I spent Tuesday with the equipment office of a regional hospital association. It lends patients finger continuous passive motion machines after tendon and joint surgery, and will tender for 1,000 a year. The machine is worn on the hand and forearm, and slowly opens and closes the index, middle, ring and little fingers while the patient's muscles rest. This lot is for right hands. Bids are judged on written figures, so any shortfall has to be declared.

- Motion: from straight fingers to a full fist, which is 90°, 110° and 70° at the three joints, 270° in all. A full cycle must be adjustable from 35 s to 2 minutes.
- Force: up to 42 N. The machine turns back at a load that the therapist sets between 16 and 42 N.
- Fingers differ in length and stiffness, and none may be forced along a fixed path. Clinics often treat fewer than four, so they must be able to take a finger's unit off with a screwdriver.
- Fit: hands up to 95 mm across the knuckles. Without tools, the therapist must be able to change the splint's length by 25 mm, and shift the drive 20 mm along the hand and 6 mm to either side.
- At most 155 mm wide, and at most 660 g on the arm.
- The hand controller comes under another lot. It gives 5 V and at most 1 A through a flat six-core cord with 6P6C plugs, sets the speed, reads the current, and needs the true position at switch-on.
- A stop within reach of the free hand, which holds until the power is switched off and on. IEC 60601-1 applies.
- Indoors, several hours a day, passed from patient to patient, wiped with disinfectant.

We assemble, machine and print in-house. Our regular suppliers cover castings, plastics and rubber, stampings and sheet metal, springs, gears, extrusions, forgings, textiles and foam, heat treatment, plating, painting and electronics.

**Design reasoning**

**Getting 270° round a knuckle**

A full fist turns the fingertip 270°, and the bar that leads the fingertips has to turn with it. My first thought is one arm on each side of the hand, hinged in line with the knuckles. I count angles from straight out of the back of the hand toward the fingertips. The arm must end at 219°, on the palm side. If it alone made the 270°, it would start at −51°. The drive has to sit over the back of the hand, at −41° and 83 mm from the knuckles, so a bar at 84 mm would start inside it.

So I split the turn. A swing arm of 54 mm turns 180° about the knuckles, from 39° to 219°. A lever at its end carries the bar at a radius of 30.5 mm, and turns a further 90° against the arm. A second motor at that joint would add about 110 g and a wire through a moving hinge. Instead, a gear of 14 teeth stands still on the knuckle axis, and four idlers lead from it to a lever gear of 28. The lever then turns half as far as the arm, the same way.

**One motor, two thin arms**

At the fist, lever and arm are 18° from being in line. The bar moves as if on an arm of 98 mm, because the lever's 30.5 mm count one and a half times. 42 N × 0.098 m is 4.1 N m at the knuckle hinges, so I rate the drive at 4.2 N m.

The supply gives 5 V and 1 A. A 22 mm planetary gearmotor gives 2 N m at 9.5 rpm and 0.9 A, and the position sensor takes 0.02 A more. Through 17:27 and 15:45 teeth that is 2 × 1.59 × 3 = 9.5 N m before losses, so the gears must pass 44%. There are eleven meshes from motor to lever; I estimate 60%, still to be tested. The speed at the hinge is 12°/s, so 180° out and back takes 30 s.

The hand needs 95 mm and the whole may be 155 mm wide, which leaves 30 mm a side for everything. Each arm carries the turn 88 mm from the drive to the knuckles. With the arms sharing the load, the force at the 15.75 mm pitch radius of the hinge wheel is 2.1 N m / 0.01575 m = 133 N. A small-pitch belt 3 mm wide is good for a few tens of newtons, so it loses. Steel gears of module 0.7 and 3 mm width see 133 / (3 × 0.7) = 63 MPa, times about 3 for the tooth's form: 190 MPa, or twice that if one arm takes everything. Idler teeth are bent both ways, so I make them of 16MnCr5, case-hardened, on PTFE-lined bushes. The gears are turned and hobbed, which suits 2,000 to 8,000 of each a year.

The cases and covers are moulded in PA6-GF30. Wall, gear, play and lid add up to 7.9 mm, and the knuckle hinge, in three layers, to 16.2 mm. The hand shell is 105 mm wide outside. With the palm strap's 1.5 mm and 7 mm of shift a side, the arms stand 122 mm apart at the knuckle hinges, or 154.4 mm over all. Nylon would creep under thin pins, so seven of an arm's eight idler pins have wide heads in the case and stand in aluminium rings in the cover. The eighth is hollow, for the screw that holds the arm.

A 6 mm stainless shaft crosses the housing and drives both arms. Its end flats are milled in phase; otherwise one arm would lead and twist the bar. The motor lies alongside on a plate sawn from an aluminium extrusion, with all seats reamed in one jig, because the gear centres of 15.4 and 13.5 mm depend on them. The motor pinion's teeth push with 2 N m / 5.95 mm = 336 N, so its far end runs in a bush of that plate and spares the gearhead.

The shaft turns 540° in a stroke. Geared 20:34 to a contactless magnetic sensor, that becomes 318°, less than one turn, so the position is true at switch-on.

**Turning a fingertip without pushing it**

A rigid link from bar to nail would dictate the finger's path. A cord can only pull. I use a chain with two cables, one on each side of the pins at 4.3 mm. They keep the sum of the chain's bends constant, so the tip turns with the bar but floats to wherever the finger leads it. The index chain has seven links, the others nine.

The drive's 4.2 N m at the hinges becomes 4.2 / 1.5 = 2.8 N m at the bar. Shared by four fingers, that puts 0.7 / 0.0043 = 163 N in one cable of each chain. If one stiff finger takes it all, it is 650 N. Cables of 1 mm HMPE, wound endless, break at 1,800 N. Whether they last at 650 N, stroke after stroke round 2 mm dowels, isn't shown: that needs an endurance test before release, and thicker dowels if they fail. Each tongue's round nose bears in the next link's knuckle, so the thin pins don't carry the pull.

There are 68 link halves in a machine, 68,000 a year: one acetal half, moulded, turned over and welded to its like. A nylon clip on the nail slides sideways onto dovetails of the chain's tip, and a V spring keeps it there. The root of each chain has an aluminium core on the 6 mm square bar. Two screws free the bar, and the chains slide off.

**Holding it to the arm**

The drive's reaction goes into the splint through a forked bracket 26 mm wide and 2.5 mm thick. The bar gets up to 148 mm away from the clamp, so 42 N there make 6.2 N m. Over the fork's two tines of 10.25 mm that is 6,200 / 21.4 = 290 MPa. Aluminium 5052 as thick would yield, so the bracket is C45, laser cut, bent and hardened. One M5 stud and knob lock both drive settings: 22 mm along the fork and 7 mm to either side.

The hand and forearm shells are 1 mm aluminium, cut by laser and rolled. A hardened 4 mm hairpin joins them and slides 29 mm, held by a squeezed rubber block. Foam 12 mm deep stands beside the rod and its clamps, to keep them off the bones. Elsewhere the foam is 4 mm thick. With 6 mm of it, a hand shell 88 mm wide would leave only about 74 mm for the hand, 21 mm too little; so the shell is 105 mm wide outside, and leaves 95 mm.

The housing is ABS, moulded in two shells round a bent 6061 chassis. No wire runs in the arms. Motor, sensor, stop pad and cord socket plug into one board under the cross shaft. The pad is normally closed: a press or a broken lead clears a latch, which cuts the motor bridge's supply until the power is cycled.

**Building and opening it**

Each gear case is loaded from its open side, then welded shut. The bottom shell goes over the chassis, then come board, motor plate and shaft, and the top. The arms push onto the shaft's flats, and one screw holds each. Then the drive goes onto the splint's fork, the chains onto the bar, and the bar onto the levers. A worn arm is changed whole. A chain's cable can be renewed by opening its tip.

**Against the brief**

- 270°: met at the bar. At a full fist the fingertips press on the palm strap, so the last few degrees are to be tested on hands.
- Cycle: 30 s at the fast end, met at the motor's rated speed. The 2-minute end depends on the controller and is to be tested.
- 42 N: within the motor's reach if the gears pass 44%; to be tested, as is reversing at 16 N, where friction blurs the current.
- Free finger path: to be tested on hands. The little finger's chain is drawn 47.2 mm from the middle. Four fingers side by side across 95 mm put the little one at about 95 × 3/8 = 35.6 mm, so even on the widest hand its chain is slid 11.6 mm inward. From 8 mm on, its lock can touch the palm strap and keep that finger from a full fist, so the strap has to be rerouted or the lock made smaller, and that is to be tried too, on wide and narrow hands. The index's chain, drawn at 46.2 mm, must slide 10.6 mm inward; its room beside the strap has still to be worked out. Taking a chain off: met, with two screws.
- 95 mm hand: met as drawn, with 95 mm between the hand shell's foam sides, 122 mm between the knuckle hinges and 115 mm between the small ones. At the end of the 7 mm shift the palm strap touches a knuckle hinge; at the 6 mm asked for, it has 0.7 mm left.
- Settings of 25, 20 and ±6 mm: met, with 29, 22 and ±7 mm.
- Width: met as drawn, with 154.4 mm. That is only 0.6 mm inside the limit, so it is to be measured on the first machine built.
- 660 g: missed. I estimate about 770 g, of which the splint with its bracket and straps is nearly 200 g. This must be declared. Forearm shell, chassis and steel gears have to be lightened, but they weigh only about 60, 26 and 100 g, so they won't yield the whole 110 g. How much each can lose has still to be worked out. I'd ask the association what weight it can take.
- Supply: 0.92 A for motor and sensor at the rated load; the surge at starting is to be tested.
- Position at switch-on: met, as the sensor turns only 318°.
- Stop: the latch is meant to hold until the power is cycled; that and the pad's reach are to be tested.
- IEC 60601-1: missed, as long as a single fault in the controller can hurt a patient. The drive needs the current trip described below; the rest of the standard is to be tested.
- Daily hours and disinfectant: to be tested. There are no seals, so it may only be wiped. Passing it on to the next patient: missed, as the foam's fabric and the straps touch the skin, soak up dirt, and are glued or sewn on. They must get a wipeable coat, or come off to be changed for each patient.

Two weak spots are left. Only the current limit protects a single stiff finger; there is no slip clutch. Should the controller fail, a fresh tendon repair could tear, so the drive board needs a current trip of its own that clears the stop latch. Supply, motor, position and stop signals fill the cord's six cores, so the therapist's load must be set on the drive too, and the trip must allow for the position: with straight fingers the bar's arm is 59 mm instead of 98, and the same current pushes 1.7 times as hard. The trip's circuit, and a dial for the load with a place on the housing, have still to be worked out. Its levels, and whether the starting surge sets it off, are to be tested on a single dummy finger. And there is no brake: the reduction holds the position, so forcing the bar by hand can break gears. That stays open: the force that breaks them has to be worked out, and the drive needs a slip clutch if a hand can reach it.

The model that follows still lacks the trip, the room for the little finger's lock, foam covers and straps that can be wiped or changed, and the weight saving. I won't release it without the first three; the weight must be declared, and stays open until the association has answered.

design.py (build123d, millimetres) builds the pieces and their assembly, and ends with product, the parts list, where each made piece names the folder of its shop programs. Its other words: bodies: what moves as one, the first standing still; joins: how the copies of a body hold; joints: a tree, each at 0 in the pose drawn; stops: copies that meet at the end of a range; loops: pins that close a linkage; couples: gears, screws, belts and cables; cables: drawn only; order: each copy with the way it comes from, and how far; show: about six seconds of the product at work; stands: false if it is held, hung or bolted down; mounted: what a wall, door or bench holds; yearly: how many are made in a year; spec: the ratings, loads, sizes and flows of such a product; drives: what moves each axis; tools: tool points with their payload. Part 1 of 4:

FILE: design.py
"""Finger continuous passive motion machine: splint, drive unit, two geared bridge arms and four finger chains."""

import math
from functools import cache
from itertools import accumulate

from build123d import *


# z runs along the forearm to the fingers, x away from the back of the hand, y along the knuckles.
# Angles in the side view are counted from +x toward +z.
LEFT, RIGHT = -1, 1
KNUCKLE = (0, 240)  # axis A1, as (x, z)
HALF_SPAN = 77.2  # outer faces of the bridge arms
FIXED_ANGLE, SWING_ANGLE, LEVER_ANGLE = -41, 89, 6
EXTENSION, FLEXION = -50, 130  # travel of A1
DRAFT, RIB_DRAFT = 1, 0.7

# Gearing
MODULE, FINE_MODULE, BACKLASH = 0.7, 0.5, 0.12  # the backlash outlasts 0.1 on a moulded centre distance
PRESSURE_ANGLE = 25  # keeps 14 teeth free of undercut
WHEEL_TEETH, IDLER_TEETH, PINION_TEETH = 45, 24, 15
SUN_TEETH, LEVER_TEETH = 14, 28
MOTOR_TEETH, SHAFT_TEETH = 17, 27
SENSOR_PINION_TEETH, SENSOR_TEETH = 20, 34
FIXED_TRAIN = (WHEEL_TEETH, *[IDLER_TEETH] * 4, PINION_TEETH)
SWING_TRAIN = (*[SUN_TEETH] * 5, LEVER_TEETH)
FIXED_AXES, SWING_AXES = ([0, *accumulate(MODULE * (a + b) / 2 for a, b in zip(train, train[1:]))] for train in (FIXED_TRAIN, SWING_TRAIN))
FIXED_LENGTH, SWING_LENGTH, ARM_SCREW_AT = FIXED_AXES[-1], SWING_AXES[-1], FIXED_AXES[-2]
GEAR_WIDTH, TRANSFER_WIDTH, END_PLAY, RUN, REAMED, PRESS, NYLON_PRESS, SLIP = 3, 5, 0.2, 0.05, 0.03, 0.04, 0.08, 0.1
BIG_PIN, SMALL_PIN, BIG_BUSH, SMALL_BUSH = 4, 3, 5.5, 4.5  # ISO 3547 wrapped bushes, lined with PTFE
BIG_PIN_HEAD, SMALL_PIN_HEAD, BIG_RING, SMALL_RING, RING_PRESS, PIN_LENGTH, LEVER_AXLE_LENGTH, LEAD_IN = 8, 6.5, 7, 5, 0.06, 6.2, 12, 0.3
# Diameter, radius of their circle, and number. The number of dogs divides that of the teeth, so a gear is timed alike on every seating.
WHEEL_DOGS, WHEEL_WINDOWS, LEVER_DOGS = (8.5, 9, 3), (7, 9.5, 3), (4, 5.4, 4)
AXLE_D, SPLINE_D, AXLE_THREAD, AXLE_DRILL = 6, 9.2, 5.5, 7
SLEEVE_BORE, SLEEVE_FROM, SLEEVE_TO, COLLAR_D, COLLAR_TO, ARM_SCREW_HEAD = 2.7, 1, 14.8, 8, 10, (4.5, 0.8)
PINION_HUB, PINION_LENGTH, PINION_LEAD_IN, MOTOR_JOURNAL = 8, 5.4, 0.6, 4.6
HUB_D, SENSOR_HUB_D, HUB_LENGTH, CROSS_PIN, CROSS_PIN_LENGTH = 10, 8.7, 5, 2, 10

# Bridge arms: depths are counted inward from the outer face
ARM_WALL, LID_THICK, SKIN, LID_SEAT, LAYER_GAP = 2.1, 2.4, 0.8, 1.6, 0.3
FLOOR_RELIEF, LID_RELIEF, GEAR_PAD_D = 0.6, 0.8, 11.4  # the fixed arm's floor and lid are so much thinner between the pads that its gears lie against
FIXED_SEAM = ARM_WALL + GEAR_WIDTH + 2 * END_PLAY
FIXED_THICK = FIXED_SEAM + LID_THICK
SWING_FACE = FIXED_SEAM + LAYER_GAP
SWING_SEAM, SWING_BACK = SWING_FACE + FIXED_SEAM, SWING_FACE + FIXED_THICK
FIXED_GEARS, SWING_GEARS = ARM_WALL + END_PLAY, SWING_FACE + ARM_WALL + END_PLAY
BIG_CHEEK, BIG_HINGE_THICK, KEY_FLOOR = SWING_BACK + LAYER_GAP, 16.2, 14.4
LEVER_FACE, LEVER_BACK = SWING_SEAM + LAYER_GAP, 15.9
SMALL_CHEEK, SMALL_HINGE_THICK, LEVER_GATE = LEVER_BACK + LAYER_GAP, 19.7, 7.4
BIG_HINGE_D, SMALL_HINGE_D, SWING_HUB_D, LEVER_HUB_D, CHEEK_BOSS_D = 38, 26, 37.4, 22.4, 11.4
FIXED_WIDTH, FIXED_END, SWING_WIDTH, ARM_EDGE, ARM_BLEND = 24, 84.7, 21.5, 1, 0.5
BIG_RAMP, SMALL_RAMP = (20.8, 25), (13.8, 18.5)  # top and foot of the ramp behind each cheek
BOSS_AT, BOSS_D, BOSS_FRONT, BOSS_FACE, BOSS_BACK, BOSS_FOOT, BOSS_EDGE = 83, 31, 65.5, 2.5, 11, 14, 0.8
PEGS, PEG_D, PEG_LENGTH, SPIGOT_D = ((69, 5), (81, -7.8)), 5, 3, 11
WELD_SHEAR, FLASH_WELL, ARM_STUD, WELD_BOSS_D = 0.15, 0.6, (2, 2), 4.8  # ultrasonic stud welds: what melts off a side; a socket's bore and its stud's length
FIXED_WELDS = [(x, way * 8.6) for x in (*((a + b) / 2 for a, b in zip(FIXED_AXES[1:-2], FIXED_AXES[2:])), FIXED_END) for way in (-1, 1)]
HINGE_WELDS, HINGE_BOSS_D = [(17.9, way * 9.8) for way in (-1, 1)], 4  # between wheel and idler; they hold the case on the hinge's axle
SWING_WELDS = [*(((a + b) / 2, way * 7.2) for a, b in zip(SWING_AXES[1:-2], SWING_AXES[2:]) for way in (-1, 1)), (-7.5, 13.5), (-7.5, -13.5)]
BAR_RADIUS, BAR_SIDE, ROOT_TURN, SEAT_BACK, BAR_SCREW_AT = 30.5, 6, 120, 23, 19.5
LEVER_LEG = [(0, 5.5), (28, 11, 8), (35.8, -2.6, 0.8), (28.6, -6.7, 0.8), (22.7, 3.6, 4), (0, -0.5)]
SEAT_WIDTH, SEAT_DEPTH, SEAT_END, SEAT_STOCK, BAR_END_PLAY, BAR_END_D = 9.6, 7.5, 15, 0.3, 0.4, 5.4
CAST_DRAFT, CORE_DRAFT, LEVER_BLEND, LEVER_WEB, LEVER_CORE, LEVER_SPOKE = 2, 5, 1.5, 1.6, (4, 9.4), (4, 24)  # the hub is cored between two radii, but for a spoke of that width and angle

# Housing: u runs back, w up, from the centre of the arms' rear boss
HOUSING_ANGLE, SHELL_WALL, SEAM_GROOVE, PANEL_DEPTH = -75, 1.5, 0.4, 0.25
BASE, SEAM, TOP, FRONT, TOP_FRONT, TOP_REAR, BARREL = -15.5, -3, 17, -26, -22, -1, BOSS_D / 2
TOP_HALF, BOTTOM_HALF, CHASSIS_HALF = 65.5, 62.5, HALF_SPAN - BOSS_FOOT  # the arms sit on the chassis, 0.7 clear of both shells
BUMP_HALF, BUMP_REAR, BUMP_CREST, BUMP_RADIUS, BUMP_CORNER, BUMP_EDGE, BUMP_DRAFT = 21.5, 28.5, TOP_REAR - 0.4, 50, 2.5, 1.8, 2
BUMP_PANEL = (19.4, 13.4, 34)  # under it: place, length, width
END_NOTCH = [(-19.2, SEAM - 1), (-18.4, 0.5, 2), (-2, 9.4, 4), (10.6, 9.4, 6), (11, SEAM - 1)]
PAD_AT, PAD_SIZE, PAD_CORNERS, PAD_THICK, PAD_SUNK, PAD_DOME = (9.5, 6.5), (17, 22), (7, 0.8), 0.7, 0.5, (5.5, 0.6)  # the dome: radius and rise
TAIL_SLOT, FENCE_AT, FENCE_THICK, FENCE_FOOT = ((14.9, 3), (3.2, 5.6)), (11.6, 9.6), 0.9, 4  # place and size of the slot, which passes the pad's plug
LEAD_COIL = ((19, 0), 5.5)  # centre and radius of the pad's spare lead
CHASSIS_THICK, CHASSIS_FRONT, CHASSIS_REAR, CHASSIS_TOP, CHASSIS_NOTCH = 2, -22, 11, 10, (1, 66)
FLOOR = BASE + CHASSIS_THICK + SHELL_WALL
FLANGE_OUTLINE = [(CHASSIS_FRONT, -5, 3), (-15, CHASSIS_TOP, 4), (CHASSIS_REAR, CHASSIS_TOP, 7)]
FRONT_SCREWS = [(-17.5, side * 57.5) for side in (LEFT, RIGHT)]
BUMP_SCREWS = [(21.5, side * 12.5) for side in (LEFT, RIGHT)]
CHASSIS_SCREWS = [(4, side * 38) for side in (LEFT, RIGHT)]
FLOOR_WINDOWS = [((-12.5, -27), (13, 13)), ((-16, 1), (6, 37)), ((-9.5, 38.5), (19, 12))]  # place and size; the chassis closes them
POST_D, PILOT, CLEAR, HEAD_POCKET, FRONT_POST, BUMP_SEAT = 4.6, 1.75, 2.5, 4.6, -6, -13.3
SHAFT_ROOM = 1  # the motor plate alone locates the cross shaft; the arms, which sit on the bent chassis, leave it this much at each end
SHAFT_D, SHAFT_HALF, SHAFT_END, SHAFT_FLAT, FLAT_LENGTH = 6, HALF_SPAN - FIXED_GEARS, 5, 1.5, PINION_LENGTH + SHAFT_ROOM
SHAFT_NECKS, NECK_RAMP = ((-58.2, 6), (32, 58.2)), 1.5  # between its journals it is as thin as its ends
BUSH_OD, BUSH_LENGTH, BUSH_FLANGE, JOURNAL_D, CLINCH_HOLE = 8, 4, 12, SHAFT_D - 0.04, 4.2  # ISO 3547 flanged bushes, lined with PTFE
MOTOR_D, MOTOR_LENGTH, GEARHEAD_LENGTH, MOTOR_PILOT, MOTOR_BOLTS = 22, 55, 29, 14, 9.5  # 22 mm gearhead face: 4 x M2 on 19
MOTOR_SHAFT, MOTOR_FLAT, MOTOR_SHAFT_LENGTH, TERMINALS, CRADLE_Y = 4, 1.5, 12, 7, -36
MOTOR_LINE, SENSOR_LINE = 180, 180  # where they lie, seen from the cross shaft
TRANSFER_Y, SENSOR_GEAR_Y, SHAFT_WAY = 12.2, 22.7, 6.6  # the shaft floats between the middle bush's flange and the sensor's wall
MOTOR_WALL, PINION_WALL, SENSOR_WALL = (9, 11, 12.5), (19, 21.5, 12.5), (31, 33.5, 7.8)  # of the motor plate: from y, to y, and top
PLATE_FRONT, PLATE_REAR, SHORT_WALL, PLATE_BASE, PLATE_FOOT = -20.7, 10, -1.3, (-10.1, -8.3), (23, 29)
PLATE_SCREWS, DRIVER_WAY = [(u, sum(PLATE_FOOT) / 2) for u in (-16.5, 6)], 4.2
SENSOR_GEAR_HUB, SET_SCREW_AT, SET_SCREW_LENGTH = (9, 6.5), 4.8, 3
SENSOR_BODY, SENSOR_THREAD, SENSOR_SHAFT, SENSOR_FLAT, SENSOR_REACH = (12, 11), 7, 4, 1.5, 10.8  # its bush has M7 x 0.75
BOARD_TOP, BOARD_THICK, PLUG_ROW = -6.5, 1.6, 9.7  # plugs and screws stand in a row behind the cross shaft, and the motor plate parts them from the gears
BOARD_SCREWS, BOARD_RESTS = [(PLUG_ROW, -10.4), (PLUG_ROW, -47)], [(-2.5, -21), (-2.5, -47)]
BOARD_OUTLINE = [(-4.8, -50, 1), (12.7, -50, 1), (12.7, -7.4, 1), (-4.8, -7.4, 1)]
HEADERS = {name: (ways, PLUG_ROW, y) for name, ways, y in (("Cord", 6, -18.2), ("Stop", 3, -26.6), ("Sensor", 4, -34), ("Motor", 2, -40.9))}  # ways, u, y; JST SH
HEADER_HEIGHT, PLUG_HEIGHT = 4.3, 6.2
SOCKET_BODY, SOCKET_SNOUT, JACK_PLUG, JACK_DEPTH = (11.6, 13.2, 12.4), (11.8, 10.6), (12.4, 9.65, 6.6), 9.4  # modular 6P6C
CORD_SECTION, COIL_RADIUS, COIL_PITCH, COIL_TURNS, COIL_TOP = (2.5, 5.8), 6.1, 6.5, 8, (73, 109.5)
CORD_LEAD, CORD_SECTIONS = [(-8.5, 0, 24), (-12, -1, 11), (-9, -4.5, 3)], 16

# Clamp under the housing
STUD_AT, STUD_D, STUD_LENGTH, STUD_PLATE, STUD_PLATE_THICK = -3, 5, 16, 14, 3
ACROSS, ALONG, LENGTHEN = 7, (-2, 20), (-4, 25)  # settings made by hand
KEY_SIZE, SLIDER_SIZE, SLIDER_THICK, LUGS, KEY_HORNS = (8, 20), (28, 32), 1.5, 8.5, 2
CROSS_SLOT = KEY_SIZE[1] + 2 * ACROSS
STUD_WINDOW = (STUD_PLATE + 1, CROSS_SLOT + 1)  # in the bottom shell's floor
KEEPER_WIDTH, KEEPER_THICK, KEEPER_UNDER = 8, 1.2, BASE + CHASSIS_THICK + STUD_PLATE_THICK + 0.3  # a bridge over the stud's plate
LEAD_RIB, LEAD_WAY = (1, PLATE_BASE[0] - 0.3), (8, 20)  # the rib's thickness and top; the u and the y along which the sensor's lead runs under the motor plate
BRACKET_WIDTH, BRACKET_THICK, BRACKET_FOOT, BRACKET_RISE, BRACKET_CORNER, FORK_SLOT, FORK_END = 26, 2.5, (9, 24.5), 60, 3, 5.5, 31
BRACKET_BEND = 1.5 * BRACKET_THICK  # inside radius
KNOB_D, KNOB_FACE, KNOB_HEIGHT, KNOB_FLOOR, KNOB_FLUTES = 32, 1.4, 7.2, 3.8, (12, 2.5, 1.3)  # flutes: number, radius, depth
NUT_FLATS, NUT_HEIGHT, NUT_FLANGE, RETAINER, KNOB_SLACK = 8, 5, (11.8, 1), (9.8, 0.3), 450  # DIN 6923 M5; the retainer stops it after so many degrees

# Splint: s runs back from the hand shell's front edge, h up from the shells' outer face, v round them from the ridge
SPLINT_FRONT, SPLINT_ANGLE = (21.8, 232), -79
SPLINT_THICK, LINER_THICK, STRAP_THICK, PATCH_THICK = 1, 4, 1.5, 1
HAND_ARCH = (22.3, (45, -20), 6, (14, -70), 10)  # flats and (radius, angle), from the ridge down
WRIST_ARCH = (10, (28, -40), 6, (16, -50), 19)
ARM_ARCH = (*WRIST_ARCH[:3], (36, -82), 20)
NOTCH_AT = 111
CUSHION_THICK, RELIEF_THICK, CUSHIONS = 2, 6, {"hand": (2, 42), "forearm": (54, 127)}  # from s, to s
HAND_OUTLINE = [(0, 38.3, 30), (3, 69.3, 5), (25, 69.3, 5), (25, 54.3, 3), (48, 50.3, 9), (48, 24, 6), (42, 16, 6)]
FOREARM_OUTLINE = [(46, 15, 6), (56, 25, 10), (56, 65, 11), (101, 65, 9), (NOTCH_AT, 21, 3.5), (123, 60, 40), (133, 103, 22), (196, 103, 14), (200, 34, 20), (194, 12, 20)]
PATCH_AT, PATCH_SIZE = (23, 30.3), (36, 13, 6)
ROD_D, ROD_SPACING, ROD_WAY, ROD_HEAD, FOOT_SCREWS_AT = 4, 10, 4.2, (5.5, 1.5), 18
ROD_FRONT = BRACKET_FOOT[0] - SLIP - ROD_HEAD[1]
CLAMP_SIZE, CLAMP_AT, SADDLE_SIZE, CLAMP_SCREWS = (36, 25, 5.2), 64, (18, 25, 5), 9.5
GUIDE_SCREWS = [(CLAMP_AT + way * 14, side * CLAMP_SCREWS) for way in (-1, 1) for side in (LEFT, RIGHT)]
SADDLE_DRAW = 0.15  # it grips the rod first, and its ears then close on the hand shell's coat
FRICTION_BLOCK = (20, 7, 4)  # squeezed to 6 between the rod's legs
ROD_BEND = CLAMP_AT + CLAMP_SIZE[0] / 2 + LENGTHEN[1] - 0.5
WINDOW_HALF, WINDOW_ENDS = CLAMP_SIZE[1] / 2 + 0.5, {"hand": ROD_FRONT - 0.4, "forearm": ROD_BEND + ROD_SPACING - LENGTHEN[0]}  # in liners and relief pads
TABS_AT = ((80, 31), (164, 38))  # rivets, as (s, v)
TAB_THICK, TAB_WIDTH, TAB_TIP, TAB_CURVE, TAB_SWEEP, TAB_CURL = 1.2, 31, 7, 48, 18, 285
LOOP_WIRE, LOOP_SIZE, LOOP_CORNER, ROLLER_D, ROLLER_BORE, ROLLER_SLIT = 2.4, (38, 12.5), 3, 5, 2.8, 1.7
RIVET_CAP, RIVET_SHANK, RIVET_HOLE = 9.5, 3, 3.2
STRAP_WIDTH, PALM_WIDTH, PALM_AT, PALM_TAIL = 31, 19, 9.8, 46

# Finger chains: x runs to the tip, z across from the middle
CHAIN_Y = (-46.2, -14, 13, 47.2)  # the outer two stand beside the palm strap's flat run, and slide inward to suit the hand
CHAIN_BENDS = (  # from link to link, root first; the tip's joint makes up TIP_TURN
    (32, 26, 14, 3, 10, 4, 2),
    (25, 17, 15, 6, 5, 6, 4, 10, 20),
    (22, 22, 18, 11, 6, 5, 6, 6, 5),
    (24, 17, 20, 18, 13, 12, 9, 3, -3),
)
CHAIN_SHAPES = {EXTENSION: (8, -17), 0: (0, 0), 55: (-14, -8), 110: (-17, -30)}  # lean and bow at these angles of A1
TIP_TURN, LINK_SWING, ROOT_SWING = 105, 46, 56
ROOT_GAPS = (3.8, 18.2, 9.7, 17.2, 2.8)  # how far the chains slide to the levers and to each other
LINK_PITCH, LINK_D, LINK_HALF, LINK_PLAY, TONGUE_D, TONGUE_HALF, KNUCKLE_PLAY = 9.5, 12, 3.8, 0.2, 7.6, 2.3, 0.1
LINK_PIN, LINK_KNOB, KNOB_RISE, LINK_CROWN, HORN, SHOULDER = 2.4, 5.3, 1.5, 0.4, 1.1, (3.4, 6.3, 6.4)  # the shoulder: where its top ends, its height, and the length of its stop
LINK_STUD, LINK_WELDS, ROOT_WELDS = (1.4, 1.1), [(6.1, 1.9)], [(7, 1.6)]  # a socket's bore and its stud's length
CABLE_D, CABLE_AT, CABLE_WAY, CABLE_FLARE, CABLE_ROOF = 1, 4.3, 1.2, (1.2, 0.3), 5.2  # HMPE, wound endless with an eye at each end; it breaks at 1800 N
ANCHOR_AT, ANCHOR_PIN, EYE_PIN = (5.4, 4.5), (3, 6), (2, 4)  # dowels through the eyes: in the tip, and in the adjuster
ADJUSTER_AT, ADJUSTER_THREAD, ADJUSTER_HEAD, ADJUSTER_TRAVEL = 5.3, (3, 7), (4.8, 4.2), 1.2  # M3; it sets so much each way
ADJUSTER_BORE, ADJUSTER_MOUTH, ADJUSTER_CUP, ADJUSTER_SLOT, EYE_PIN_AT = 1.3, 1.9, (1.8, 3.6), (1, 1), 2
EYE_POCKET = (3.2, 1.5)  # across the dowel and along it, as deep as the cup
CORE_SIZE, CORE_CORNER, CORE_WALL, CORE_BORE = (8.8, 15.2, 6), 1, 0.9, BAR_SIDE + SLIP
GRIP_CORD, GRIP_LENGTH, GRIP_SQUEEZE, GRIP_GROOVE = 2, 5, 0.3, 2.2
ROOT_REACH, ROOT_HALF, ROOT_TOP, ROOT_BACK, EAR_HALF, EAR_END, EAR_GAP = 11.6, 4.2, 8.6, -5.3, 3.3, -10.4, 2
ROOT_OUTLINE = [(7.4, 3.3), (6, ROOT_TOP, 3), (ROOT_BACK, ROOT_TOP), (ROOT_BACK, 2.8), (-6.6, 2.8), (-6.6, 1), (ROOT_BACK, 1)]
TIP_SCREW, TIP_BOSS, TIP_POCKET, TIP_BACK, TIP_FLANK, TIP_RISE = 6.4, 10.4, 1.6, 7.2, 0.6, 0.4
TIP_PAD = [(3, 3.6), (7, 3.4, 0.5), (9, 1.7)]  # raised round the screw
LOCK_ROOT, LOCK_SPREAD, LOCK_THICK, LOCK_HALF, LOCK_WINDOW, LOCK_NOSE = (10.2, 4.1), 34, 1.7, 5.7, 4, 10.5
LOCK_WINDOW_Y, LOCK_KEY, LOCK_FIN = (2.8, 11.2), (9, 1.2), (4.3, 1.9, 0.5)  # key and fin: from x, half width, half thickness
# Along each leg of the lock, and out from its middle
LOCK_RAMP, LOCK_PAD, BARB, LOCK_PRELOAD = (6.5, 8.6), (10.5, 14.6), 1.7, 0.15
LUG_AT, LUG_NECK, LUG_TOP, LUG_PLAY = 6.8, (0.95, 0.8), (1.45, 2.3), 0.08  # the tip's dovetails: half width, and out
LEDGE, LEDGE_OUT, LEDGE_HALF = (7.2, 8.8), (-2, -2.9), 4.9  # stops a pinched leg
JAW, JAW_NOSE, JAW_BACK, JAW_HALF = (3.9, 9.7), 0.95, 3.8, 5
CLIP_TURN, CLIP_DROP, CLIP_THICK, CLIP_HALF, CLIP_FRONT, CLIP_REAR, CLIP_TAIL = -64, 15, 2, 5.5, 16, -13, -24
TAIL_HALF, TAIL_RISE = 3.8, (1.5, -0.3)  # over the base, at its root and its end
TOWER_FOOT, CATCH_FOOT = (10.6, 14.8), (-8.1, -12.6)
NAIL_PAD, NAIL_CORNER, WRAP_AT, WRAP_WIDTH, WRAP_THICK, FINGERTIP = (27, 10, 1), 2.5, 1.5, 16, 0.5, (16, 11)

CENTRED_ON = (Align.CENTER, Align.CENTER, Align.MIN)


# ---------------------------------------------------------------- places and outlines

def toward(start, length, angle):
    return start[0] + length * math.cos(math.radians(angle)), start[1] + length * math.sin(math.radians(angle))


def side_view(point, angle, y=0, facing=-1):
    """A frame at (x, z) whose X lies at that angle in the side view, and whose Z points along y."""
    way = toward((0, 0), 1, angle)
    return Location(Plane((point[0], y, point[1]), x_dir=(way[0], 0, way[1]), z_dir=(0, facing, 0)))


def in_arm(side, point, angle, depth=0):
    return side_view(point, angle, side * (HALF_SPAN - depth), -side)


def world(frame, *point):
    return [round(v, 3) for v in (frame * Pos(*point)).position]


def heading(frame, *way):
    return [round(v, 5) for v in (frame * Pos(*way)).position - frame.position]


def mesh(phase, teeth, mate_teeth, line):
    """Where a tooth of the mate stands, if a tooth of the gear stands at phase and the mate lies toward line."""
    return line + 180 + (180 - (phase - line) * teeth) / mate_teeth


def timed(train, phase, line):
    return list(accumulate(zip(train, train[1:]), lambda at, pair: mesh(at, *pair, line), initial=phase))


def topmost(phase, teeth):
    """The tooth that stands nearest to 90 degrees, if one stands at phase."""
    return phase + 360 / teeth * round((90 - phase) * teeth / 360)


def outline(corners):
    """A face through corners (x, y) or (x, y, radius)."""
    face = Face(Wire.make_polygon([corner[:2] for corner in corners]))
    for x, y, radius in (corner for corner in corners if len(corner) > 2):
        face = face.fillet_2d(radius, [face.vertices().sort_by_distance((x, y, 0))[0]])
    return face if face.normal_at().Z > 0 else -face


def both_sides(corners):
    return [*corners, *((x, -y, *radius) for x, y, *radius in reversed(corners))]


def prism(face, start, end, plane=Plane.XY):
    """The face drawn from one level of the plane to another."""
    return Solid.extrude(plane.offset(start) * face, plane.z_dir * (end - start))


def drafted(face, start, end, taper=DRAFT):
    """The same along Z, narrowing on the way."""
    solid = prism(face, start, end)
    walls = [wall for wall in solid.faces() if wall.bounding_box().size.Z > abs(end - start) / 2]
    return solid.draft(walls, Plane((0, 0, start), z_dir=(0, 0, end - start)), taper)


def gear_face(teeth, module=MODULE, top=None, play=0):
    """Involute teeth, one of them on +X; a spline's are cut down to the diameter top, and its socket is larger by the play."""
    pitch, pressure = module * teeth / 2, math.radians(PRESSURE_ANGLE)
    base, root, tip = pitch * math.cos(pressure), pitch - 1.25 * module + play, (top / 2 if top else pitch + module) + play

    def half_tooth(radius):
        roll = math.acos(min(base / radius, 1))
        return math.degrees((math.pi * module - BACKLASH + 2 * play) / (4 * pitch) + math.tan(pressure) - pressure - math.tan(roll) + roll)

    edges = []
    for k in range(teeth):
        middle, step = 360 * k / teeth, 360 / teeth
        rising, falling = ([toward((0, 0), r, middle + way * half_tooth(r)) for r in (root, (root + tip) / 2 if top else pitch, tip)] for way in (-1, 1))
        edges += [Edge.make_three_point_arc(*rising), Edge.make_line(rising[-1], falling[-1]), Edge.make_three_point_arc(*falling[::-1]),
                  Edge.make_line(falling[0], toward((0, 0), root, middle + step - half_tooth(root)))]
    return Face(Wire(edges))


def flatted(diameter, flat):
    """A round with one flat, toward +X."""
    with BuildSketch() as section:
        Circle(diameter / 2)
        with Locations((flat + diameter / 2, 0)):
            Rectangle(diameter, diameter, mode=Mode.SUBTRACT)
    return section.face()


def post(start, end, diameter=POST_D):
    """A post standing on the level start, drafted toward end."""
    return drafted(Face(Wire.make_circle(diameter / 2 + abs(end - start) * math.tan(math.radians(RIB_DRAFT)))), start, end, RIB_DRAFT)


def spigot(diameter, start, end, lead_in=LEAD_IN):
    """A round along Z from one level to another, where it has its lead-in."""
    with BuildPart() as stub:
        with BuildSketch(Plane.XY.offset(start)):
            Circle(diameter / 2)
        extrude(amount=end - start)
        chamfer(stub.faces().sort_by(Axis.Z)[-1 if end > start else 0].edges(), lead_in)
    return stub.part


def weld_stud(size, seam):
    """Thicker than its socket, down which it is welded in shear until the seam's faces meet; so the weld takes nothing from the room inside."""
    return spigot(size[0] + 2 * WELD_SHEAR, seam, seam - size[1])


def bone(first_d, width, length, second_d):
    """Two rounds joined by a strip."""
    half = width / 2
    start, end = math.sqrt(first_d**2 / 4 - half**2), length - math.sqrt(second_d**2 / 4 - half**2)
    face = Face(Wire([Edge.make_three_point_arc((start, half), (-first_d / 2, 0), (start, -half)), Edge.make_line((start, -half), (end, -half)),
                      Edge.make_three_point_arc((end, -half), (length + second_d / 2, 0), (end, half)), Edge.make_line((end, half), (start, half))]))
    return face.fillet_2d(ARM_BLEND, [corner for corner in face.vertices() if corner.X < length - 1])


# A strip's path is flats and (radius, angle) bends in turn; it is walked in the (y, z) plane.

def walk(path, distance=math.inf, start=(0, 0), angle=0):
    """The point and the direction after that distance along a path."""
    for step in path:
        if isinstance(step, tuple):
            turn = math.copysign(min(abs(step[1]), math.degrees(distance / step[0])), step[1])
            start = toward(start, 2 * step[0] * math.sin(math.radians(abs(turn) / 2)), angle + turn / 2)
            angle, distance = angle + turn, max(distance - step[0] * math.radians(abs(turn)), 0)
        else:
            start, distance = toward(start, min(step, distance), angle), max(distance - step, 0)
    return start, angle


def lengths(path):
    return [step[0] * math.radians(abs(step[1])) if isinstance(step, tuple) else step for step in path]


def lifted(path, lift):
    """The path that runs so far to the left of this one."""
    return tuple((step[0] - math.copysign(lift, step[1]) * math.copysign(1, lift), step[1]) if isinstance(step, tuple) else step for step in path)


def band(path, thickness, start=(0, 0), angle=0):
    """The section of a strip whose middle runs along a path."""
    marks, edges, ends = [0, *accumulate(lengths(path))], [], []
    for lift in (thickness / 2, -thickness / 2):
        def spot(distance):
            point, way = walk(path, distance, start, angle)
            return toward(point, lift, way + 90)

        edges += [Edge.make_three_point_arc(spot(a), spot((a + b) / 2), spot(b)) if isinstance(step, tuple) else Edge.make_line(spot(a), spot(b))
                  for step, a, b in zip(path, marks, marks[1:])]
        ends.append((spot(0), spot(marks[-1])))
    return Face(Wire(edges + [Edge.make_line(*pair) for pair in zip(*ends)]))


def trimmed(blank, flat, spot, thickness, seed):
    """What is left of a formed blank inside a flat outline; spot(x, y, lift) says where a flat point comes to lie."""
    walls = []
    for edge in flat.edges():
        count = max(round(edge.length / 1.5), 6)
        steps = [k / count for k in range(count + 1)]
        rails = [Edge.make_spline([spot((edge @ k).X, (edge @ k).Y, way * (thickness / 2 + 0.3)) for k in steps], parameters=steps) for way in (-1, 1)]
        walls.append(Face.make_surface_from_curves(*rails))
    return next(solid for solid in blank.split(Shell(walls), keep=Keep.ALL) if solid.is_inside(spot(*seed, 0)))


ELBOW = toward(KNUCKLE, SWING_LENGTH, SWING_ANGLE)  # axis A2
BAR_AT = toward(ELBOW, BAR_RADIUS, LEVER_ANGLE)
BOSS = toward(KNUCKLE, BOSS_AT, FIXED_ANGLE)
HOUSING = Pos(BOSS[0], 0, BOSS[1]) * Rot(0, -HOUSING_ANGLE, 0)
SPLINT = Pos(SPLINT_FRONT[0], 0, SPLINT_FRONT[1]) * Rot(0, -SPLINT_ANGLE, 0)
HAND = SPLINT * Pos(0, 0, -SPLINT_THICK)  # the hand shell lies level with the rod's back
ARM_SLOPE = FIXED_ANGLE - HOUSING_ANGLE


def in_housing(along, across=0):
    """(u, w) of a point of the right fixed arm."""
    return toward(toward((0, 0), along - BOSS_AT, ARM_SLOPE), across, ARM_SLOPE + 90)


SHAFT_AT = in_housing(FIXED_LENGTH)
MOTOR_AT = toward(SHAFT_AT, MODULE * (MOTOR_TEETH + SHAFT_TEETH) / 2, MOTOR_LINE)
SENSOR_AT = toward(SHAFT_AT, FINE_MODULE * (SENSOR_PINION_TEETH + SENSOR_TEETH) / 2, SENSOR_LINE)
FIXED_PHASES = timed(FIXED_TRAIN, SWING_ANGLE, FIXED_ANGLE)
SWING_PHASES = timed(SWING_TRAIN, FIXED_ANGLE, SWING_ANGLE)
SHAFT_PHASE = topmost(FIXED_PHASES[-1] - HOUSING_ANGLE, PINION_TEETH)
MOTOR_PHASE = mesh(SHAFT_PHASE, SHAFT_TEETH, MOTOR_TEETH, MOTOR_LINE)
SENSOR_PHASE = topmost(mesh(SHAFT_PHASE, SENSOR_PINION_TEETH, SENSOR_TEETH, SENSOR_LINE), SENSOR_TEETH)
PIN_YS = (TRANSFER_Y + TRANSFER_WIDTH + HUB_LENGTH / 2, SENSOR_GEAR_Y + GEAR_WIDTH + HUB_LENGTH / 2)


# ---------------------------------------------------------------- gears and shafts

def arm_gear(teeth, bore, dogs=None):
    with BuildPart() as gear:
        extrude(gear_face(teeth), GEAR_WIDTH, dir=(0, 0, 1))
        with Locations((0, 0, GEAR_WIDTH)):
            Hole(bore / 2)
            if dogs:
                with PolarLocations(*dogs[1:], 180 / dogs[2]):
                    Hole(dogs[0] / 2)
    return gear.part


def make_fixed_idler():
    return arm_gear(IDLER_TEETH, BIG_BUSH)


def make_swing_idler():
    return arm_gear(SUN_TEETH, SMALL_BUSH)


def make_lever_gear():
    return arm_gear(LEVER_TEETH, BIG_PIN, LEVER_DOGS)


def make_hinge_wheel():
    with BuildPart() as wheel:
        add(arm_gear(WHEEL_TEETH, AXLE_D, WHEEL_DOGS))
        with PolarLocations(*WHEEL_WINDOWS[1:]):
            Hole(WHEEL_WINDOWS[0] / 2)
    return wheel.part


def make_arm_pinion():
    """Its hub nests in the cover, so that the shaft finds its bore; one flat times both arms."""
    with BuildPart() as pinion:
        extrude(gear_face(PINION_TEETH), GEAR_WIDTH, dir=(0, 0, 1))
        add(spigot(PINION_HUB, GEAR_WIDTH, PINION_LENGTH))
        extrude(flatted(SHAFT_END, SHAFT_FLAT), PINION_LENGTH, mode=Mode.SUBTRACT)
        with Locations((0, 0, PINION_LENGTH)):
            CounterSinkHole(SHAFT_FLAT - 0.1, SHAFT_END / 2 + PINION_LEAD_IN, counter_sink_angle=90)
    return pinion.part


def headed_pin(diameter, head, length):
    """Its head is pressed into the floor of a gear case, and spreads the load there; its other end stands in a ring of the cover."""
    with BuildPart() as pin:
        add(spigot(head + NYLON_PRESS, ARM_WALL - SKIN, 0, 0.15))
        add(spigot(diameter - REAMED, ARM_WALL - SKIN, length, 0.2))
    return pin.part


def make_fixed_idler_pin():
    return headed_pin(BIG_PIN, BIG_PIN_HEAD, PIN_LENGTH)


def make_swing_idler_pin():
    return headed_pin(SMALL_PIN, SMALL_PIN_HEAD, PIN_LENGTH)


def make_lever_axle():
    return headed_pin(BIG_PIN, BIG_PIN_HEAD, LEVER_AXLE_LENGTH)


def pin_ring(bore, diameter):
    """Pressed into a cover, where it spreads the load of a pin's end."""
    with BuildPart() as ring:
        add(spigot(diameter + RING_PRESS, 0, LID_SEAT, 0.15))
        Hole(bore / 2)
    return ring.part


def make_fixed_pin_ring():
    return pin_ring(BIG_PIN, BIG_RING)


def make_swing_pin_ring():
    return pin_ring(SMALL_PIN, SMALL_RING)


def make_sun_axle():
    """The large hinge's axle with the fixed sun, whose teeth run on as a spline into the inner cheek."""
    with BuildPart() as axle:
        with Locations((0, 0, SKIN)):
            Cylinder((AXLE_D - RUN) / 2, SWING_GEARS - SKIN, align=CENTRED_ON)
        chamfer(axle.edges().sort_by(Axis.Z)[0], 0.3)
        extrude(Plane.XY.offset(SWING_GEARS) * gear_face(SUN_TEETH), GEAR_WIDTH, dir=(0, 0, 1))
        extrude(Plane.XY.offset(KEY_FLOOR) * gear_face(SUN_TEETH, top=SPLINE_D), KEY_FLOOR - SWING_GEARS - GEAR_WIDTH, dir=(0, 0, -1))
        with Locations((0, 0, KEY_FLOOR)):
            Hole(1.5, AXLE_THREAD)  # M3
            Hole(1.25, AXLE_DRILL)
    return axle.part


def make_idler_sleeve():
    """The first idler's pin. The arm's screw bears on its end, and its collar draws the cover's foot onto the chassis."""
    with BuildPart() as sleeve:
        add([spigot(BIG_PIN - REAMED, FIXED_SEAM, end, 0.1) for end in (SLEEVE_FROM, SLEEVE_TO)])
        add(spigot(COLLAR_D + NYLON_PRESS, FIXED_SEAM, COLLAR_TO))
        Hole(SLEEVE_BORE / 2)
    return sleeve.part


def make_cross_shaft():
    with BuildPart() as shaft:
        for way in (-1, 1):
            add([spigot(SHAFT_END - RUN, 0, way * SHAFT_HALF, 0.4), spigot(JOURNAL_D, 0, way * (SHAFT_HALF - FLAT_LENGTH))])
        with BuildSketch(Plane.XZ):
            for start, end in SHAFT_NECKS:
                add(outline([(SHAFT_D / 2, start), ((SHAFT_END - RUN) / 2, start + NECK_RAMP), ((SHAFT_END - RUN) / 2, end - NECK_RAMP), (SHAFT_D / 2, end)]))
        revolve(axis=Axis.Z, mode=Mode.SUBTRACT)
        with Locations(*[(SHAFT_FLAT - RUN / 2 + SHAFT_D / 2, 0, way * SHAFT_HALF) for way in (-1, 1)]):
            Box(SHAFT_D, SHAFT_D, 2 * FLAT_LENGTH, mode=Mode.SUBTRACT)  # in phase, so that the bar isn't twisted
        with Locations(*[(0, 0, y) for y in PIN_YS]):
            Cylinder(CROSS_PIN / 2, 2 * SHAFT_D, rotation=(0, 90, 0), mode=Mode.SUBTRACT)
    return shaft.part


def cross_hole(width):
    """For the spring pin, through the middle of a gear's hub."""
    return prism(Pos(0, width + HUB_LENGTH / 2) * Face(Wire.make_circle(CROSS_PIN / 2)), -HUB_D, HUB_D, Plane.YZ)


def make_shaft_gear():
    with BuildPart() as gear:
        extrude(gear_face(SHAFT_TEETH), TRANSFER_WIDTH, dir=(0, 0, 1))
        Cylinder(HUB_D / 2, TRANSFER_WIDTH + HUB_LENGTH, align=CENTRED_ON)
        Hole(SHAFT_D / 2)
        add(cross_hole(TRANSFER_WIDTH), mode=Mode.SUBTRACT)
    return gear.part


def make_sensor_pinion(drilled=True):
    with BuildPart() as gear:
        extrude(gear_face(SENSOR_PINION_TEETH, FINE_MODULE), GEAR_WIDTH, dir=(0, 0, 1))
        add(drafted(Face(Wire.make_circle(SENSOR_HUB_D / 2)), GEAR_WIDTH, GEAR_WIDTH + HUB_LENGTH))
        Hole((SHAFT_D + RUN) / 2)
        if drilled:
            add(cross_hole(GEAR_WIDTH), mode=Mode.SUBTRACT)
    return gear.part


def make_motor_pinion():
    """Its journal runs in a bush of the motor plate, which takes the tooth force off the gearhead."""
    with BuildPart() as pinion:
        extrude(gear_face(MOTOR_TEETH), TRANSFER_WIDTH, dir=(0, 0, 1))
        add(spigot(JOURNAL_D, TRANSFER_WIDTH, TRANSFER_WIDTH + MOTOR_JOURNAL))
        extrude(flatted(MOTOR_SHAFT + RUN, MOTOR_FLAT + RUN / 2), TRANSFER_WIDTH + MOTOR_JOURNAL, mode=Mode.SUBTRACT)
    return pinion.part


SET_SCREW = Pos(SENSOR_GEAR_HUB[0] / 2, 0, SET_SCREW_AT) * Rot(0, 90, 0)


def make_sensor_gear(drilled=True):
    with BuildPart() as gear:
        extrude(gear_face(SENSOR_TEETH, FINE_MODULE), GEAR_WIDTH, dir=(0, 0, 1))
        add(drafted(Face(Wire.make_circle(SENSOR_GEAR_HUB[0] / 2)), GEAR_WIDTH, SENSOR_GEAR_HUB[1]))
        extrude(flatted(SENSOR_SHAFT + RUN, SENSOR_FLAT + RUN / 2), SENSOR_GEAR_HUB[1], mode=Mode.SUBTRACT)
        if drilled:
            with Locations(SET_SCREW):
                Cylinder(1, SENSOR_GEAR_HUB[0] / 2, align=(Align.CENTER, Align.CENTER, Align.MAX), mode=Mode.SUBTRACT)  # M2
    return gear.part


# ---------------------------------------------------------------- bridge arms

def arm_case(first_d, width, length, second_d, face, welds):
    """An open gear case whose outer face lies at that depth; the sockets of its welds stand between the gears."""
    with BuildPart() as case:
        add(drafted(bone(first_d, width, length, second_d), face + FIXED_SEAM, face))
        fillet(case.faces().sort_by(Axis.Z)[0].edges(), ARM_EDGE)
        walls = 2 * ARM_WALL
        add(drafted(bone(first_d - walls, width - walls, length, second_d - walls), face + FIXED_SEAM, face + ARM_WALL), mode=Mode.SUBTRACT)
        with Locations(*welds):
            add(post(face + ARM_WALL, face + FIXED_SEAM, WELD_BOSS_D))
            with Locations((0, 0, face + FIXED_SEAM)):
                Hole(ARM_STUD[0] / 2, ARM_STUD[1] + FLASH_WELL)
    return case.part


def fixed_relief():
    """The plan of the fixed arm's inside, without the gears' pads and the welds."""
    walls = 2 * ARM_WALL + 1
    with BuildSketch() as relief:
        add(bone(BIG_HINGE_D - walls, FIXED_WIDTH - walls, FIXED_END, FIXED_WIDTH - walls))
        with Locations(*[(x, 0) for x in FIXED_AXES]):
            Circle(GEAR_PAD_D / 2, mode=Mode.SUBTRACT)
        with Locations(*FIXED_WELDS):
            Circle(WELD_BOSS_D / 2 + 0.4, mode=Mode.SUBTRACT)
        with Locations(*HINGE_WELDS):
            Circle(HINGE_BOSS_D / 2 + 0.4, mode=Mode.SUBTRACT)
    return relief.sketch


def make_fixed_case():
    with BuildPart() as case:
        add(arm_case(BIG_HINGE_D, FIXED_WIDTH, FIXED_END, FIXED_WIDTH, 0, FIXED_WELDS))
        with Locations(*HINGE_WELDS):
            add(post(ARM_WALL, FIXED_SEAM, HINGE_BOSS_D))
            with Locations((0, 0, FIXED_SEAM)):
                Hole(ARM_STUD[0] / 2, ARM_STUD[1] + FLASH_WELL)
        extrude(Plane.XY.offset(ARM_WALL) * fixed_relief(), -FLOOR_RELIEF, mode=Mode.SUBTRACT)
        with Locations((0, 0, SKIN)):
            Cylinder(AXLE_D / 2, ARM_WALL, align=CENTRED_ON, mode=Mode.SUBTRACT)
            with Locations(*[(x, 0) for x in FIXED_AXES[1:-2]]):
                Cylinder(BIG_PIN_HEAD / 2, ARM_WALL, align=CENTRED_ON, mode=Mode.SUBTRACT)
        with Locations((FIXED_LENGTH, 0, FIXED_GEARS - SHAFT_ROOM)):
            Cylinder(SHAFT_D / 2, ARM_WALL, align=CENTRED_ON, mode=Mode.SUBTRACT)  # room for the cross shaft's end
        with Locations(Pos(ARM_SCREW_AT, 0) * Rot(180, 0, 0)):
            CounterBoreHole(BIG_PIN / 2, ARM_SCREW_HEAD[0] / 2 + 0.15, SLEEVE_FROM + SLIP)  # the screw's head stays clear of the plastic
    return case.part


def boss_face(inset=0):
    """The rear boss, which lies against the housing's end."""
    radius = BOSS_D / 2 - inset
    with BuildSketch() as boss:
        with Locations((BOSS_AT, 0)):
            Circle(radius)
        add(outline([(BOSS_AT, radius), (BOSS_FRONT + 2.5 + inset / 2, radius, 3 - inset), (BOSS_FRONT + inset, 11 - inset / 4), (BOSS_FRONT + inset, -11 + inset),
                     (71 - inset / 2, -11 + inset), (76 - inset / 2, -radius), (BOSS_AT, -radius)]))
    return boss.face()


def ramp_cutter(ramp, top, foot, hinge, way):
    """All that stands over a cover, behind the ramp that carries its cheek."""
    x_top, x_foot, far = (hinge + way * reach for reach in (*ramp, 120))
    slope = (x_foot - x_top) / (top - foot)
    return prism(outline([(x_top - slope, top + 1), (x_foot, foot, 2), (far, foot), (far, top + 1)]), -30, 30, Plane.XZ)


@cache
def make_right_fixed_cover():
    """Lid of the fixed arm, with the large hinge's inner cheek and the rear boss."""
    above_seam = Pos(BOSS_AT, 0) * Rot(0, 0, -ARM_SLOPE) * Pos(0, SEAM - 0.6, BOSS_BACK)
    with BuildPart() as boss:
        add(drafted(boss_face(), FIXED_SEAM, BOSS_FOOT))
        add(drafted(boss_face(), FIXED_SEAM, BOSS_FACE))
        fillet(boss.faces().sort_by(Axis.Z)[0].edges(), BOSS_EDGE)
        with Locations(above_seam):
            Box(60, 30, 5, align=(Align.CENTER, Align.MIN, Align.MIN), mode=Mode.SUBTRACT)  # room for the top shell's end
        add(drafted(boss_face(ARM_WALL), BOSS_FOOT, FIXED_THICK), mode=Mode.SUBTRACT)
        extrude(bone(BIG_HINGE_D, FIXED_WIDTH + 0.1, FIXED_END, FIXED_WIDTH + 0.1), FIXED_SEAM, mode=Mode.SUBTRACT)
    with BuildPart() as cover:
        add(drafted(bone(BIG_HINGE_D, FIXED_WIDTH, BOSS_AT, FIXED_WIDTH), FIXED_SEAM, BIG_HINGE_THICK))
        fillet(cover.faces().sort_by(Axis.Z)[-1].edges(), ARM_EDGE)
        add(ramp_cutter(BIG_RAMP, BIG_HINGE_THICK, FIXED_THICK, 0, 1), mode=Mode.SUBTRACT)
        with Locations((0, 0, FIXED_SEAM)):
            Cone(BIG_HINGE_D / 2 + 0.15, BIG_HINGE_D / 2, BIG_CHEEK - FIXED_SEAM, align=CENTRED_ON, mode=Mode.SUBTRACT)
        add(boss.part)
        for way in (-1, 1):  # cores in the ramp
            add(drafted(outline([(20, way * 5.5), (22.2, way * 5.5), (22.2, way * 10), (19.6, way * 10)]), FIXED_SEAM, 11, 4), mode=Mode.SUBTRACT)
        with BuildSketch(Plane.XY.offset(FIXED_SEAM)):
            add(fixed_relief())
            with Locations(((FIXED_AXES[1] + BOSS_FRONT) / 2, 0)):
                Rectangle(BOSS_FRONT - FIXED_AXES[1], FIXED_WIDTH, mode=Mode.INTERSECT)
        extrude(amount=LID_RELIEF, mode=Mode.SUBTRACT)
        with Locations((0, 0, SWING_SEAM + 0.1)):
            Cylinder(CHEEK_BOSS_D / 2, BIG_CHEEK - SWING_SEAM, align=CENTRED_ON)  # the swing arm's inner bearing
        add(prism(gear_face(SUN_TEETH, top=SPLINE_D, play=REAMED), SWING_SEAM, KEY_FLOOR), mode=Mode.SUBTRACT)
        with Locations((0, 0, BIG_HINGE_THICK - 0.2)):
            CounterSinkHole(1.6, 2.8, counter_sink_angle=90)
        for at, wide, reach in (((ARM_SCREW_AT, 0), SPIGOT_D, BOSS_FOOT), ((FIXED_LENGTH, 0), SPIGOT_D, BOSS_FOOT - 1.1), *((peg, PEG_D + 1.2, BOSS_FOOT) for peg in PEGS)):
            with Locations((*at, FIXED_SEAM + 1)):
                Cone(wide / 2 + 0.12, wide / 2, reach - FIXED_SEAM - 1, align=CENTRED_ON)
        with Locations(*PEGS):
            add(spigot(PEG_D - RUN, BOSS_FOOT, BOSS_FOOT + PEG_LENGTH, 0.6))
        with Locations((0, 0, FIXED_SEAM)):
            with Locations(*PEGS):
                Cone(1.3, 1.1, BOSS_FOOT - FIXED_SEAM - 1, align=CENTRED_ON, mode=Mode.SUBTRACT)
            with Locations(*[(x, 0) for x in FIXED_AXES[1:-2]]):
                Cylinder(BIG_RING / 2, LID_SEAT, align=CENTRED_ON, mode=Mode.SUBTRACT)
            with Locations(Pos(ARM_SCREW_AT, 0) * Rot(180, 0, 0)):
                CounterBoreHole((BIG_PIN + SLIP) / 2, COLLAR_D / 2, COLLAR_TO - FIXED_SEAM)
            with Locations((FIXED_LENGTH, 0)):
                Hole(PINION_HUB / 2 + 1.5 * SLIP)
        with Locations(*FIXED_WELDS, *HINGE_WELDS):
            add(weld_stud(ARM_STUD, FIXED_SEAM))
    return cover.part


def make_left_fixed_cover():
    return mirror(make_right_fixed_cover(), Plane.XZ)

def make_swing_case():
    with BuildPart() as case:
        add(arm_case(SWING_HUB_D, SWING_WIDTH, SWING_LENGTH, SMALL_HINGE_D, SWING_FACE, SWING_WELDS))
        with PolarLocations(*WHEEL_DOGS[1:], 180 / WHEEL_DOGS[2]):  # hollow dogs, which the wheel is pressed onto up to their shoulders
            add([spigot(WHEEL_DOGS[0] + NYLON_PRESS, SWING_FACE, FIXED_GEARS), spigot(WHEEL_DOGS[0] + 1.5, SWING_FACE, FIXED_GEARS + GEAR_WIDTH, 0.1)])
            add(drafted(Face(Wire.make_circle(WHEEL_DOGS[0] / 2 - ARM_WALL)), SWING_FACE + ARM_WALL, FIXED_GEARS + ARM_WALL), mode=Mode.SUBTRACT)
        with Locations((0, 0, SWING_SEAM)):
            Hole(AXLE_D / 2 + SLIP)
        with Locations((0, 0, SWING_FACE + SKIN)):
            with Locations(*[(x, 0) for x in SWING_AXES[1:-1]]):
                Cylinder(SMALL_PIN_HEAD / 2, ARM_WALL, align=CENTRED_ON, mode=Mode.SUBTRACT)
            with Locations((SWING_LENGTH, 0)):
                Cylinder(BIG_PIN_HEAD / 2, ARM_WALL, align=CENTRED_ON, mode=Mode.SUBTRACT)
    return case.part


def make_swing_cover():
    """Lid of the swing arm, with the small hinge's inner cheek."""
    with BuildPart() as cover:
        add(drafted(bone(SWING_HUB_D, SWING_WIDTH, SWING_LENGTH, SMALL_HINGE_D), SWING_SEAM, SMALL_HINGE_THICK))
        fillet(cover.faces().sort_by(Axis.Z)[-1].edges(), ARM_EDGE)
        add(ramp_cutter(SMALL_RAMP, SMALL_HINGE_THICK, SWING_BACK, SWING_LENGTH, -1), mode=Mode.SUBTRACT)
        with Locations((SWING_LENGTH, 0, SWING_SEAM)):
            Cone(LEVER_HUB_D / 2 + 0.35, LEVER_HUB_D / 2 + 0.3, SMALL_CHEEK - SWING_SEAM, align=CENTRED_ON, mode=Mode.SUBTRACT)
            Cylinder(BIG_PIN / 2, SWING_FACE + SKIN + LEVER_AXLE_LENGTH + END_PLAY - SWING_SEAM, align=CENTRED_ON, mode=Mode.SUBTRACT)
        gate = outline([(SWING_LENGTH - LEVER_GATE, -15), (SWING_LENGTH + 15, -15), (SWING_LENGTH + 15, 15), (SWING_LENGTH - LEVER_GATE, 15)])
        add(drafted(gate, SWING_SEAM, SMALL_CHEEK), mode=Mode.SUBTRACT)  # the lever's way out
        for way in (-1, 1):  # cores in the ramp
            core = [(SWING_LENGTH - x, way * y) for x, y in ((13, 4.8), (15.4, 4.8), (15, 8.8), (11, 8.8))]
            add(drafted(outline(core), SWING_SEAM, 15, 5), mode=Mode.SUBTRACT)
        add(Pos(SWING_AXES[-2], 0) * drafted(Face(Wire.make_circle(SMALL_PIN / 2 + 0.3)), SWING_SEAM, 15.5, 5), mode=Mode.SUBTRACT)
        with Locations(*SWING_WELDS):
            add(weld_stud(ARM_STUD, SWING_SEAM))
        with Locations((0, 0, SWING_SEAM)):
            Hole(CHEEK_BOSS_D / 2 + 0.1)
            with Locations(*[(x, 0) for x in SWING_AXES[1:-1]]):
                Cylinder(SMALL_RING / 2, LID_SEAT, align=CENTRED_ON, mode=Mode.SUBTRACT)
    return cover.part


BAR_IN_LEVER = Pos(BAR_RADIUS, 0) * Rot(0, 0, ROOT_TURN)
LEVER_DOG_TURN = SWING_PHASES[-1] - LEVER_ANGLE + 180 / LEVER_DOGS[2]


def bar_groove(half):
    """So far to each side of the bar's middle, and open toward -y."""
    return BAR_IN_LEVER * outline([(-half, -BAR_SIDE), (half, -BAR_SIDE), (half, half - RUN), (-half, half - RUN)])


@cache
def make_right_lever(machined=True):
    """The bar's screw holds in the casting itself, and draws the bar onto the floor of a milled seat."""
    with BuildSketch() as plan:
        Circle(LEVER_HUB_D / 2)
        add(outline(LEVER_LEG))
        fillet([corner for corner in plan.vertices() if 0 < corner.X < LEVER_HUB_D / 2 and corner.Y > 0], LEVER_BLEND)
    seat = outline([(-SEAT_WIDTH / 2, -BAR_SIDE / 2, 0.5), (SEAT_WIDTH / 2, -BAR_SIDE / 2, 0.5), (SEAT_WIDTH / 2, SEAT_DEPTH, 1), (-SEAT_WIDTH / 2, SEAT_DEPTH, 1)])
    with BuildPart() as lever:
        add(drafted(plan.face(), LEVER_BACK, LEVER_FACE, CAST_DRAFT))
        fillet(lever.faces().sort_by(Axis.Z)[0].edges(), 0.4)
        add(drafted(BAR_IN_LEVER * seat, LEVER_BACK, SEAT_BACK, CAST_DRAFT))
        add(drafted(bar_groove(BAR_SIDE / 2 - SEAT_STOCK), SEAT_BACK, LEVER_BACK, CORE_DRAFT), mode=Mode.SUBTRACT)
        add(spigot(2 * LEVER_DOGS[1] + LEVER_DOGS[0] + 1.2, LEVER_FACE, SWING_GEARS + GEAR_WIDTH, 0.1))  # the gear sits on the dogs, up to this shoulder
        with PolarLocations(*LEVER_DOGS[1:], LEVER_DOG_TURN):
            add(spigot(LEVER_DOGS[0] - RUN, LEVER_FACE, SWING_GEARS + END_PLAY))
        with BuildSketch() as core:
            Circle(LEVER_CORE[1])
            Circle(LEVER_CORE[0], mode=Mode.SUBTRACT)
            Rectangle(LEVER_HUB_D, *LEVER_SPOKE, align=(Align.MIN, Align.CENTER), mode=Mode.SUBTRACT)
            fillet(core.vertices(), 1)
        add(drafted(core.face(), LEVER_BACK, LEVER_FACE + LEVER_WEB, CORE_DRAFT), mode=Mode.SUBTRACT)
        fillet(lever.edges().filter_by_position(Axis.Z, LEVER_FACE + LEVER_WEB - RUN, LEVER_FACE + LEVER_WEB + RUN), 0.6)
        if machined:
            add(prism(bar_groove(BAR_SIDE / 2 + RUN), SEAT_END, SEAT_BACK), mode=Mode.SUBTRACT)  # the bar lifts out of this seat
            with Locations(BAR_IN_LEVER * Pos(0, 0, BAR_SCREW_AT) * Rot(90, 0, 0)):
                Hole(1.25, SEAT_DEPTH + 1)  # M2.5
            with Locations((0, 0, LEVER_BACK)):
                Hole(BIG_PIN / 2 + SLIP)
    return lever.part


def make_left_lever(machined=True):
    return mirror(make_right_lever(machined), Plane.XZ)


BAR_HALF, BAR_SCREW_Y = HALF_SPAN - LEVER_BACK - BAR_END_PLAY, HALF_SPAN - BAR_SCREW_AT


def make_drive_bar():
    """Two screws free it, and the chains then slide off and on over its chamfered ends."""
    with BuildPart() as bar:
        with BuildSketch():
            RectangleRounded(BAR_SIDE, BAR_SIDE, 0.5)
        extrude(amount=BAR_HALF, both=True)
        with BuildSketch(Plane.XZ):
            add(outline(both_sides([(0, BAR_HALF), (BAR_END_D / 2, BAR_HALF), (BAR_SIDE, BAR_HALF - BAR_SIDE + BAR_END_D / 2)])))
        revolve(axis=Axis.Z, mode=Mode.INTERSECT)
        with Locations(*[Pos(0, -BAR_SIDE / 2, way * BAR_SCREW_Y) * Rot(90, 0, 0) for way in (-1, 1)]):
            CounterSinkHole(1.35, 2.35, counter_sink_angle=90)
    return bar.part


# ---------------------------------------------------------------- housing

def bump_plan(inset=0):
    half, rear = BUMP_HALF - inset, BUMP_REAR - inset
    return outline(both_sides([(BUMP_CREST - 3, half), (rear, half - 1, BUMP_CORNER - inset)]))


def bump_dome(inset=0):
    """The back of the rear bump, which runs out of the housing's top without a step."""
    with BuildPart() as dome:
        with BuildSketch(Plane.XZ):
            with BuildLine():
                back = CenterArc((BUMP_CREST, TOP - BUMP_RADIUS), BUMP_RADIUS - inset, 90, -90)
                Polyline(back @ 1, (FRONT, TOP - BUMP_RADIUS), (FRONT, TOP - inset), back @ 0)
            make_face()
        extrude(amount=BUMP_HALF + 1, both=True)
    return dome.part


def top_profile(inset=0):
    front, top, barrel = FRONT + inset * 1.02, TOP - inset, BARREL - inset
    with BuildSketch() as profile:
        with BuildLine():
            FilletPolyline((front, SEAM), (TOP_FRONT + inset * 0.82, top), (TOP_REAR - 0.4 - inset, top), radius=5 - inset)
            Polyline((TOP_REAR - 0.4 - inset, top), (TOP_REAR - inset, barrel), (0, barrel))
            CenterArc((0, 0), barrel, 90, -87)
            Polyline(toward((0, 0), barrel, 3), (barrel + 0.1, SEAM), (front, SEAM))
        make_face()
    return profile.face()


def top_body(inset=0):
    """The top shell as a solid, or with an inset the room in it."""
    with BuildPart() as bump:
        add(drafted(bump_plan(inset), SEAM, TOP + 1, BUMP_DRAFT))
        add(bump_dome(inset), mode=Mode.INTERSECT)
        crown = bump.faces().filter_by(GeomType.CYLINDER).sort_by(SortBy.AREA)[-1]
        fillet([edge for edge in crown.edges() if edge.center().X > 0], BUMP_EDGE - inset)
    with BuildPart() as body:
        extrude(Plane.XZ * top_profile(inset), TOP_HALF, both=True)
        add(drafted(Face.make_rect(100, 2 * (TOP_HALF - inset)), SEAM, TOP + 1), mode=Mode.INTERSECT)
        if not inset:
            ends = body.faces().sort_by(Axis.Y)
            fillet([edge for end in (ends[0], ends[-1]) for edge in end.edges() if edge.center().Z > SEAM + 0.1], 0.6)
        add(bump.part)
    return body.part


def pad_face(spare=0):
    """Round toward the bump's middle, and square at its right edge."""
    (u, y), (along, across) = PAD_AT, (size / 2 + spare for size in PAD_SIZE)
    return outline([(u + way * along, y + side * across, PAD_CORNERS[side == RIGHT] + spare) for way, side in ((-1, LEFT), (1, LEFT), (1, RIGHT), (-1, RIGHT))])


def bump_layer(face, outer, inner):
    """What lies under a face of the plan, between two depths below the bump's back."""
    with BuildPart() as layer:
        add(prism(face, SEAM, TOP + 2))
        add(bump_dome(outer), mode=Mode.INTERSECT)
        add(bump_dome(inner), mode=Mode.SUBTRACT)
    return layer.part
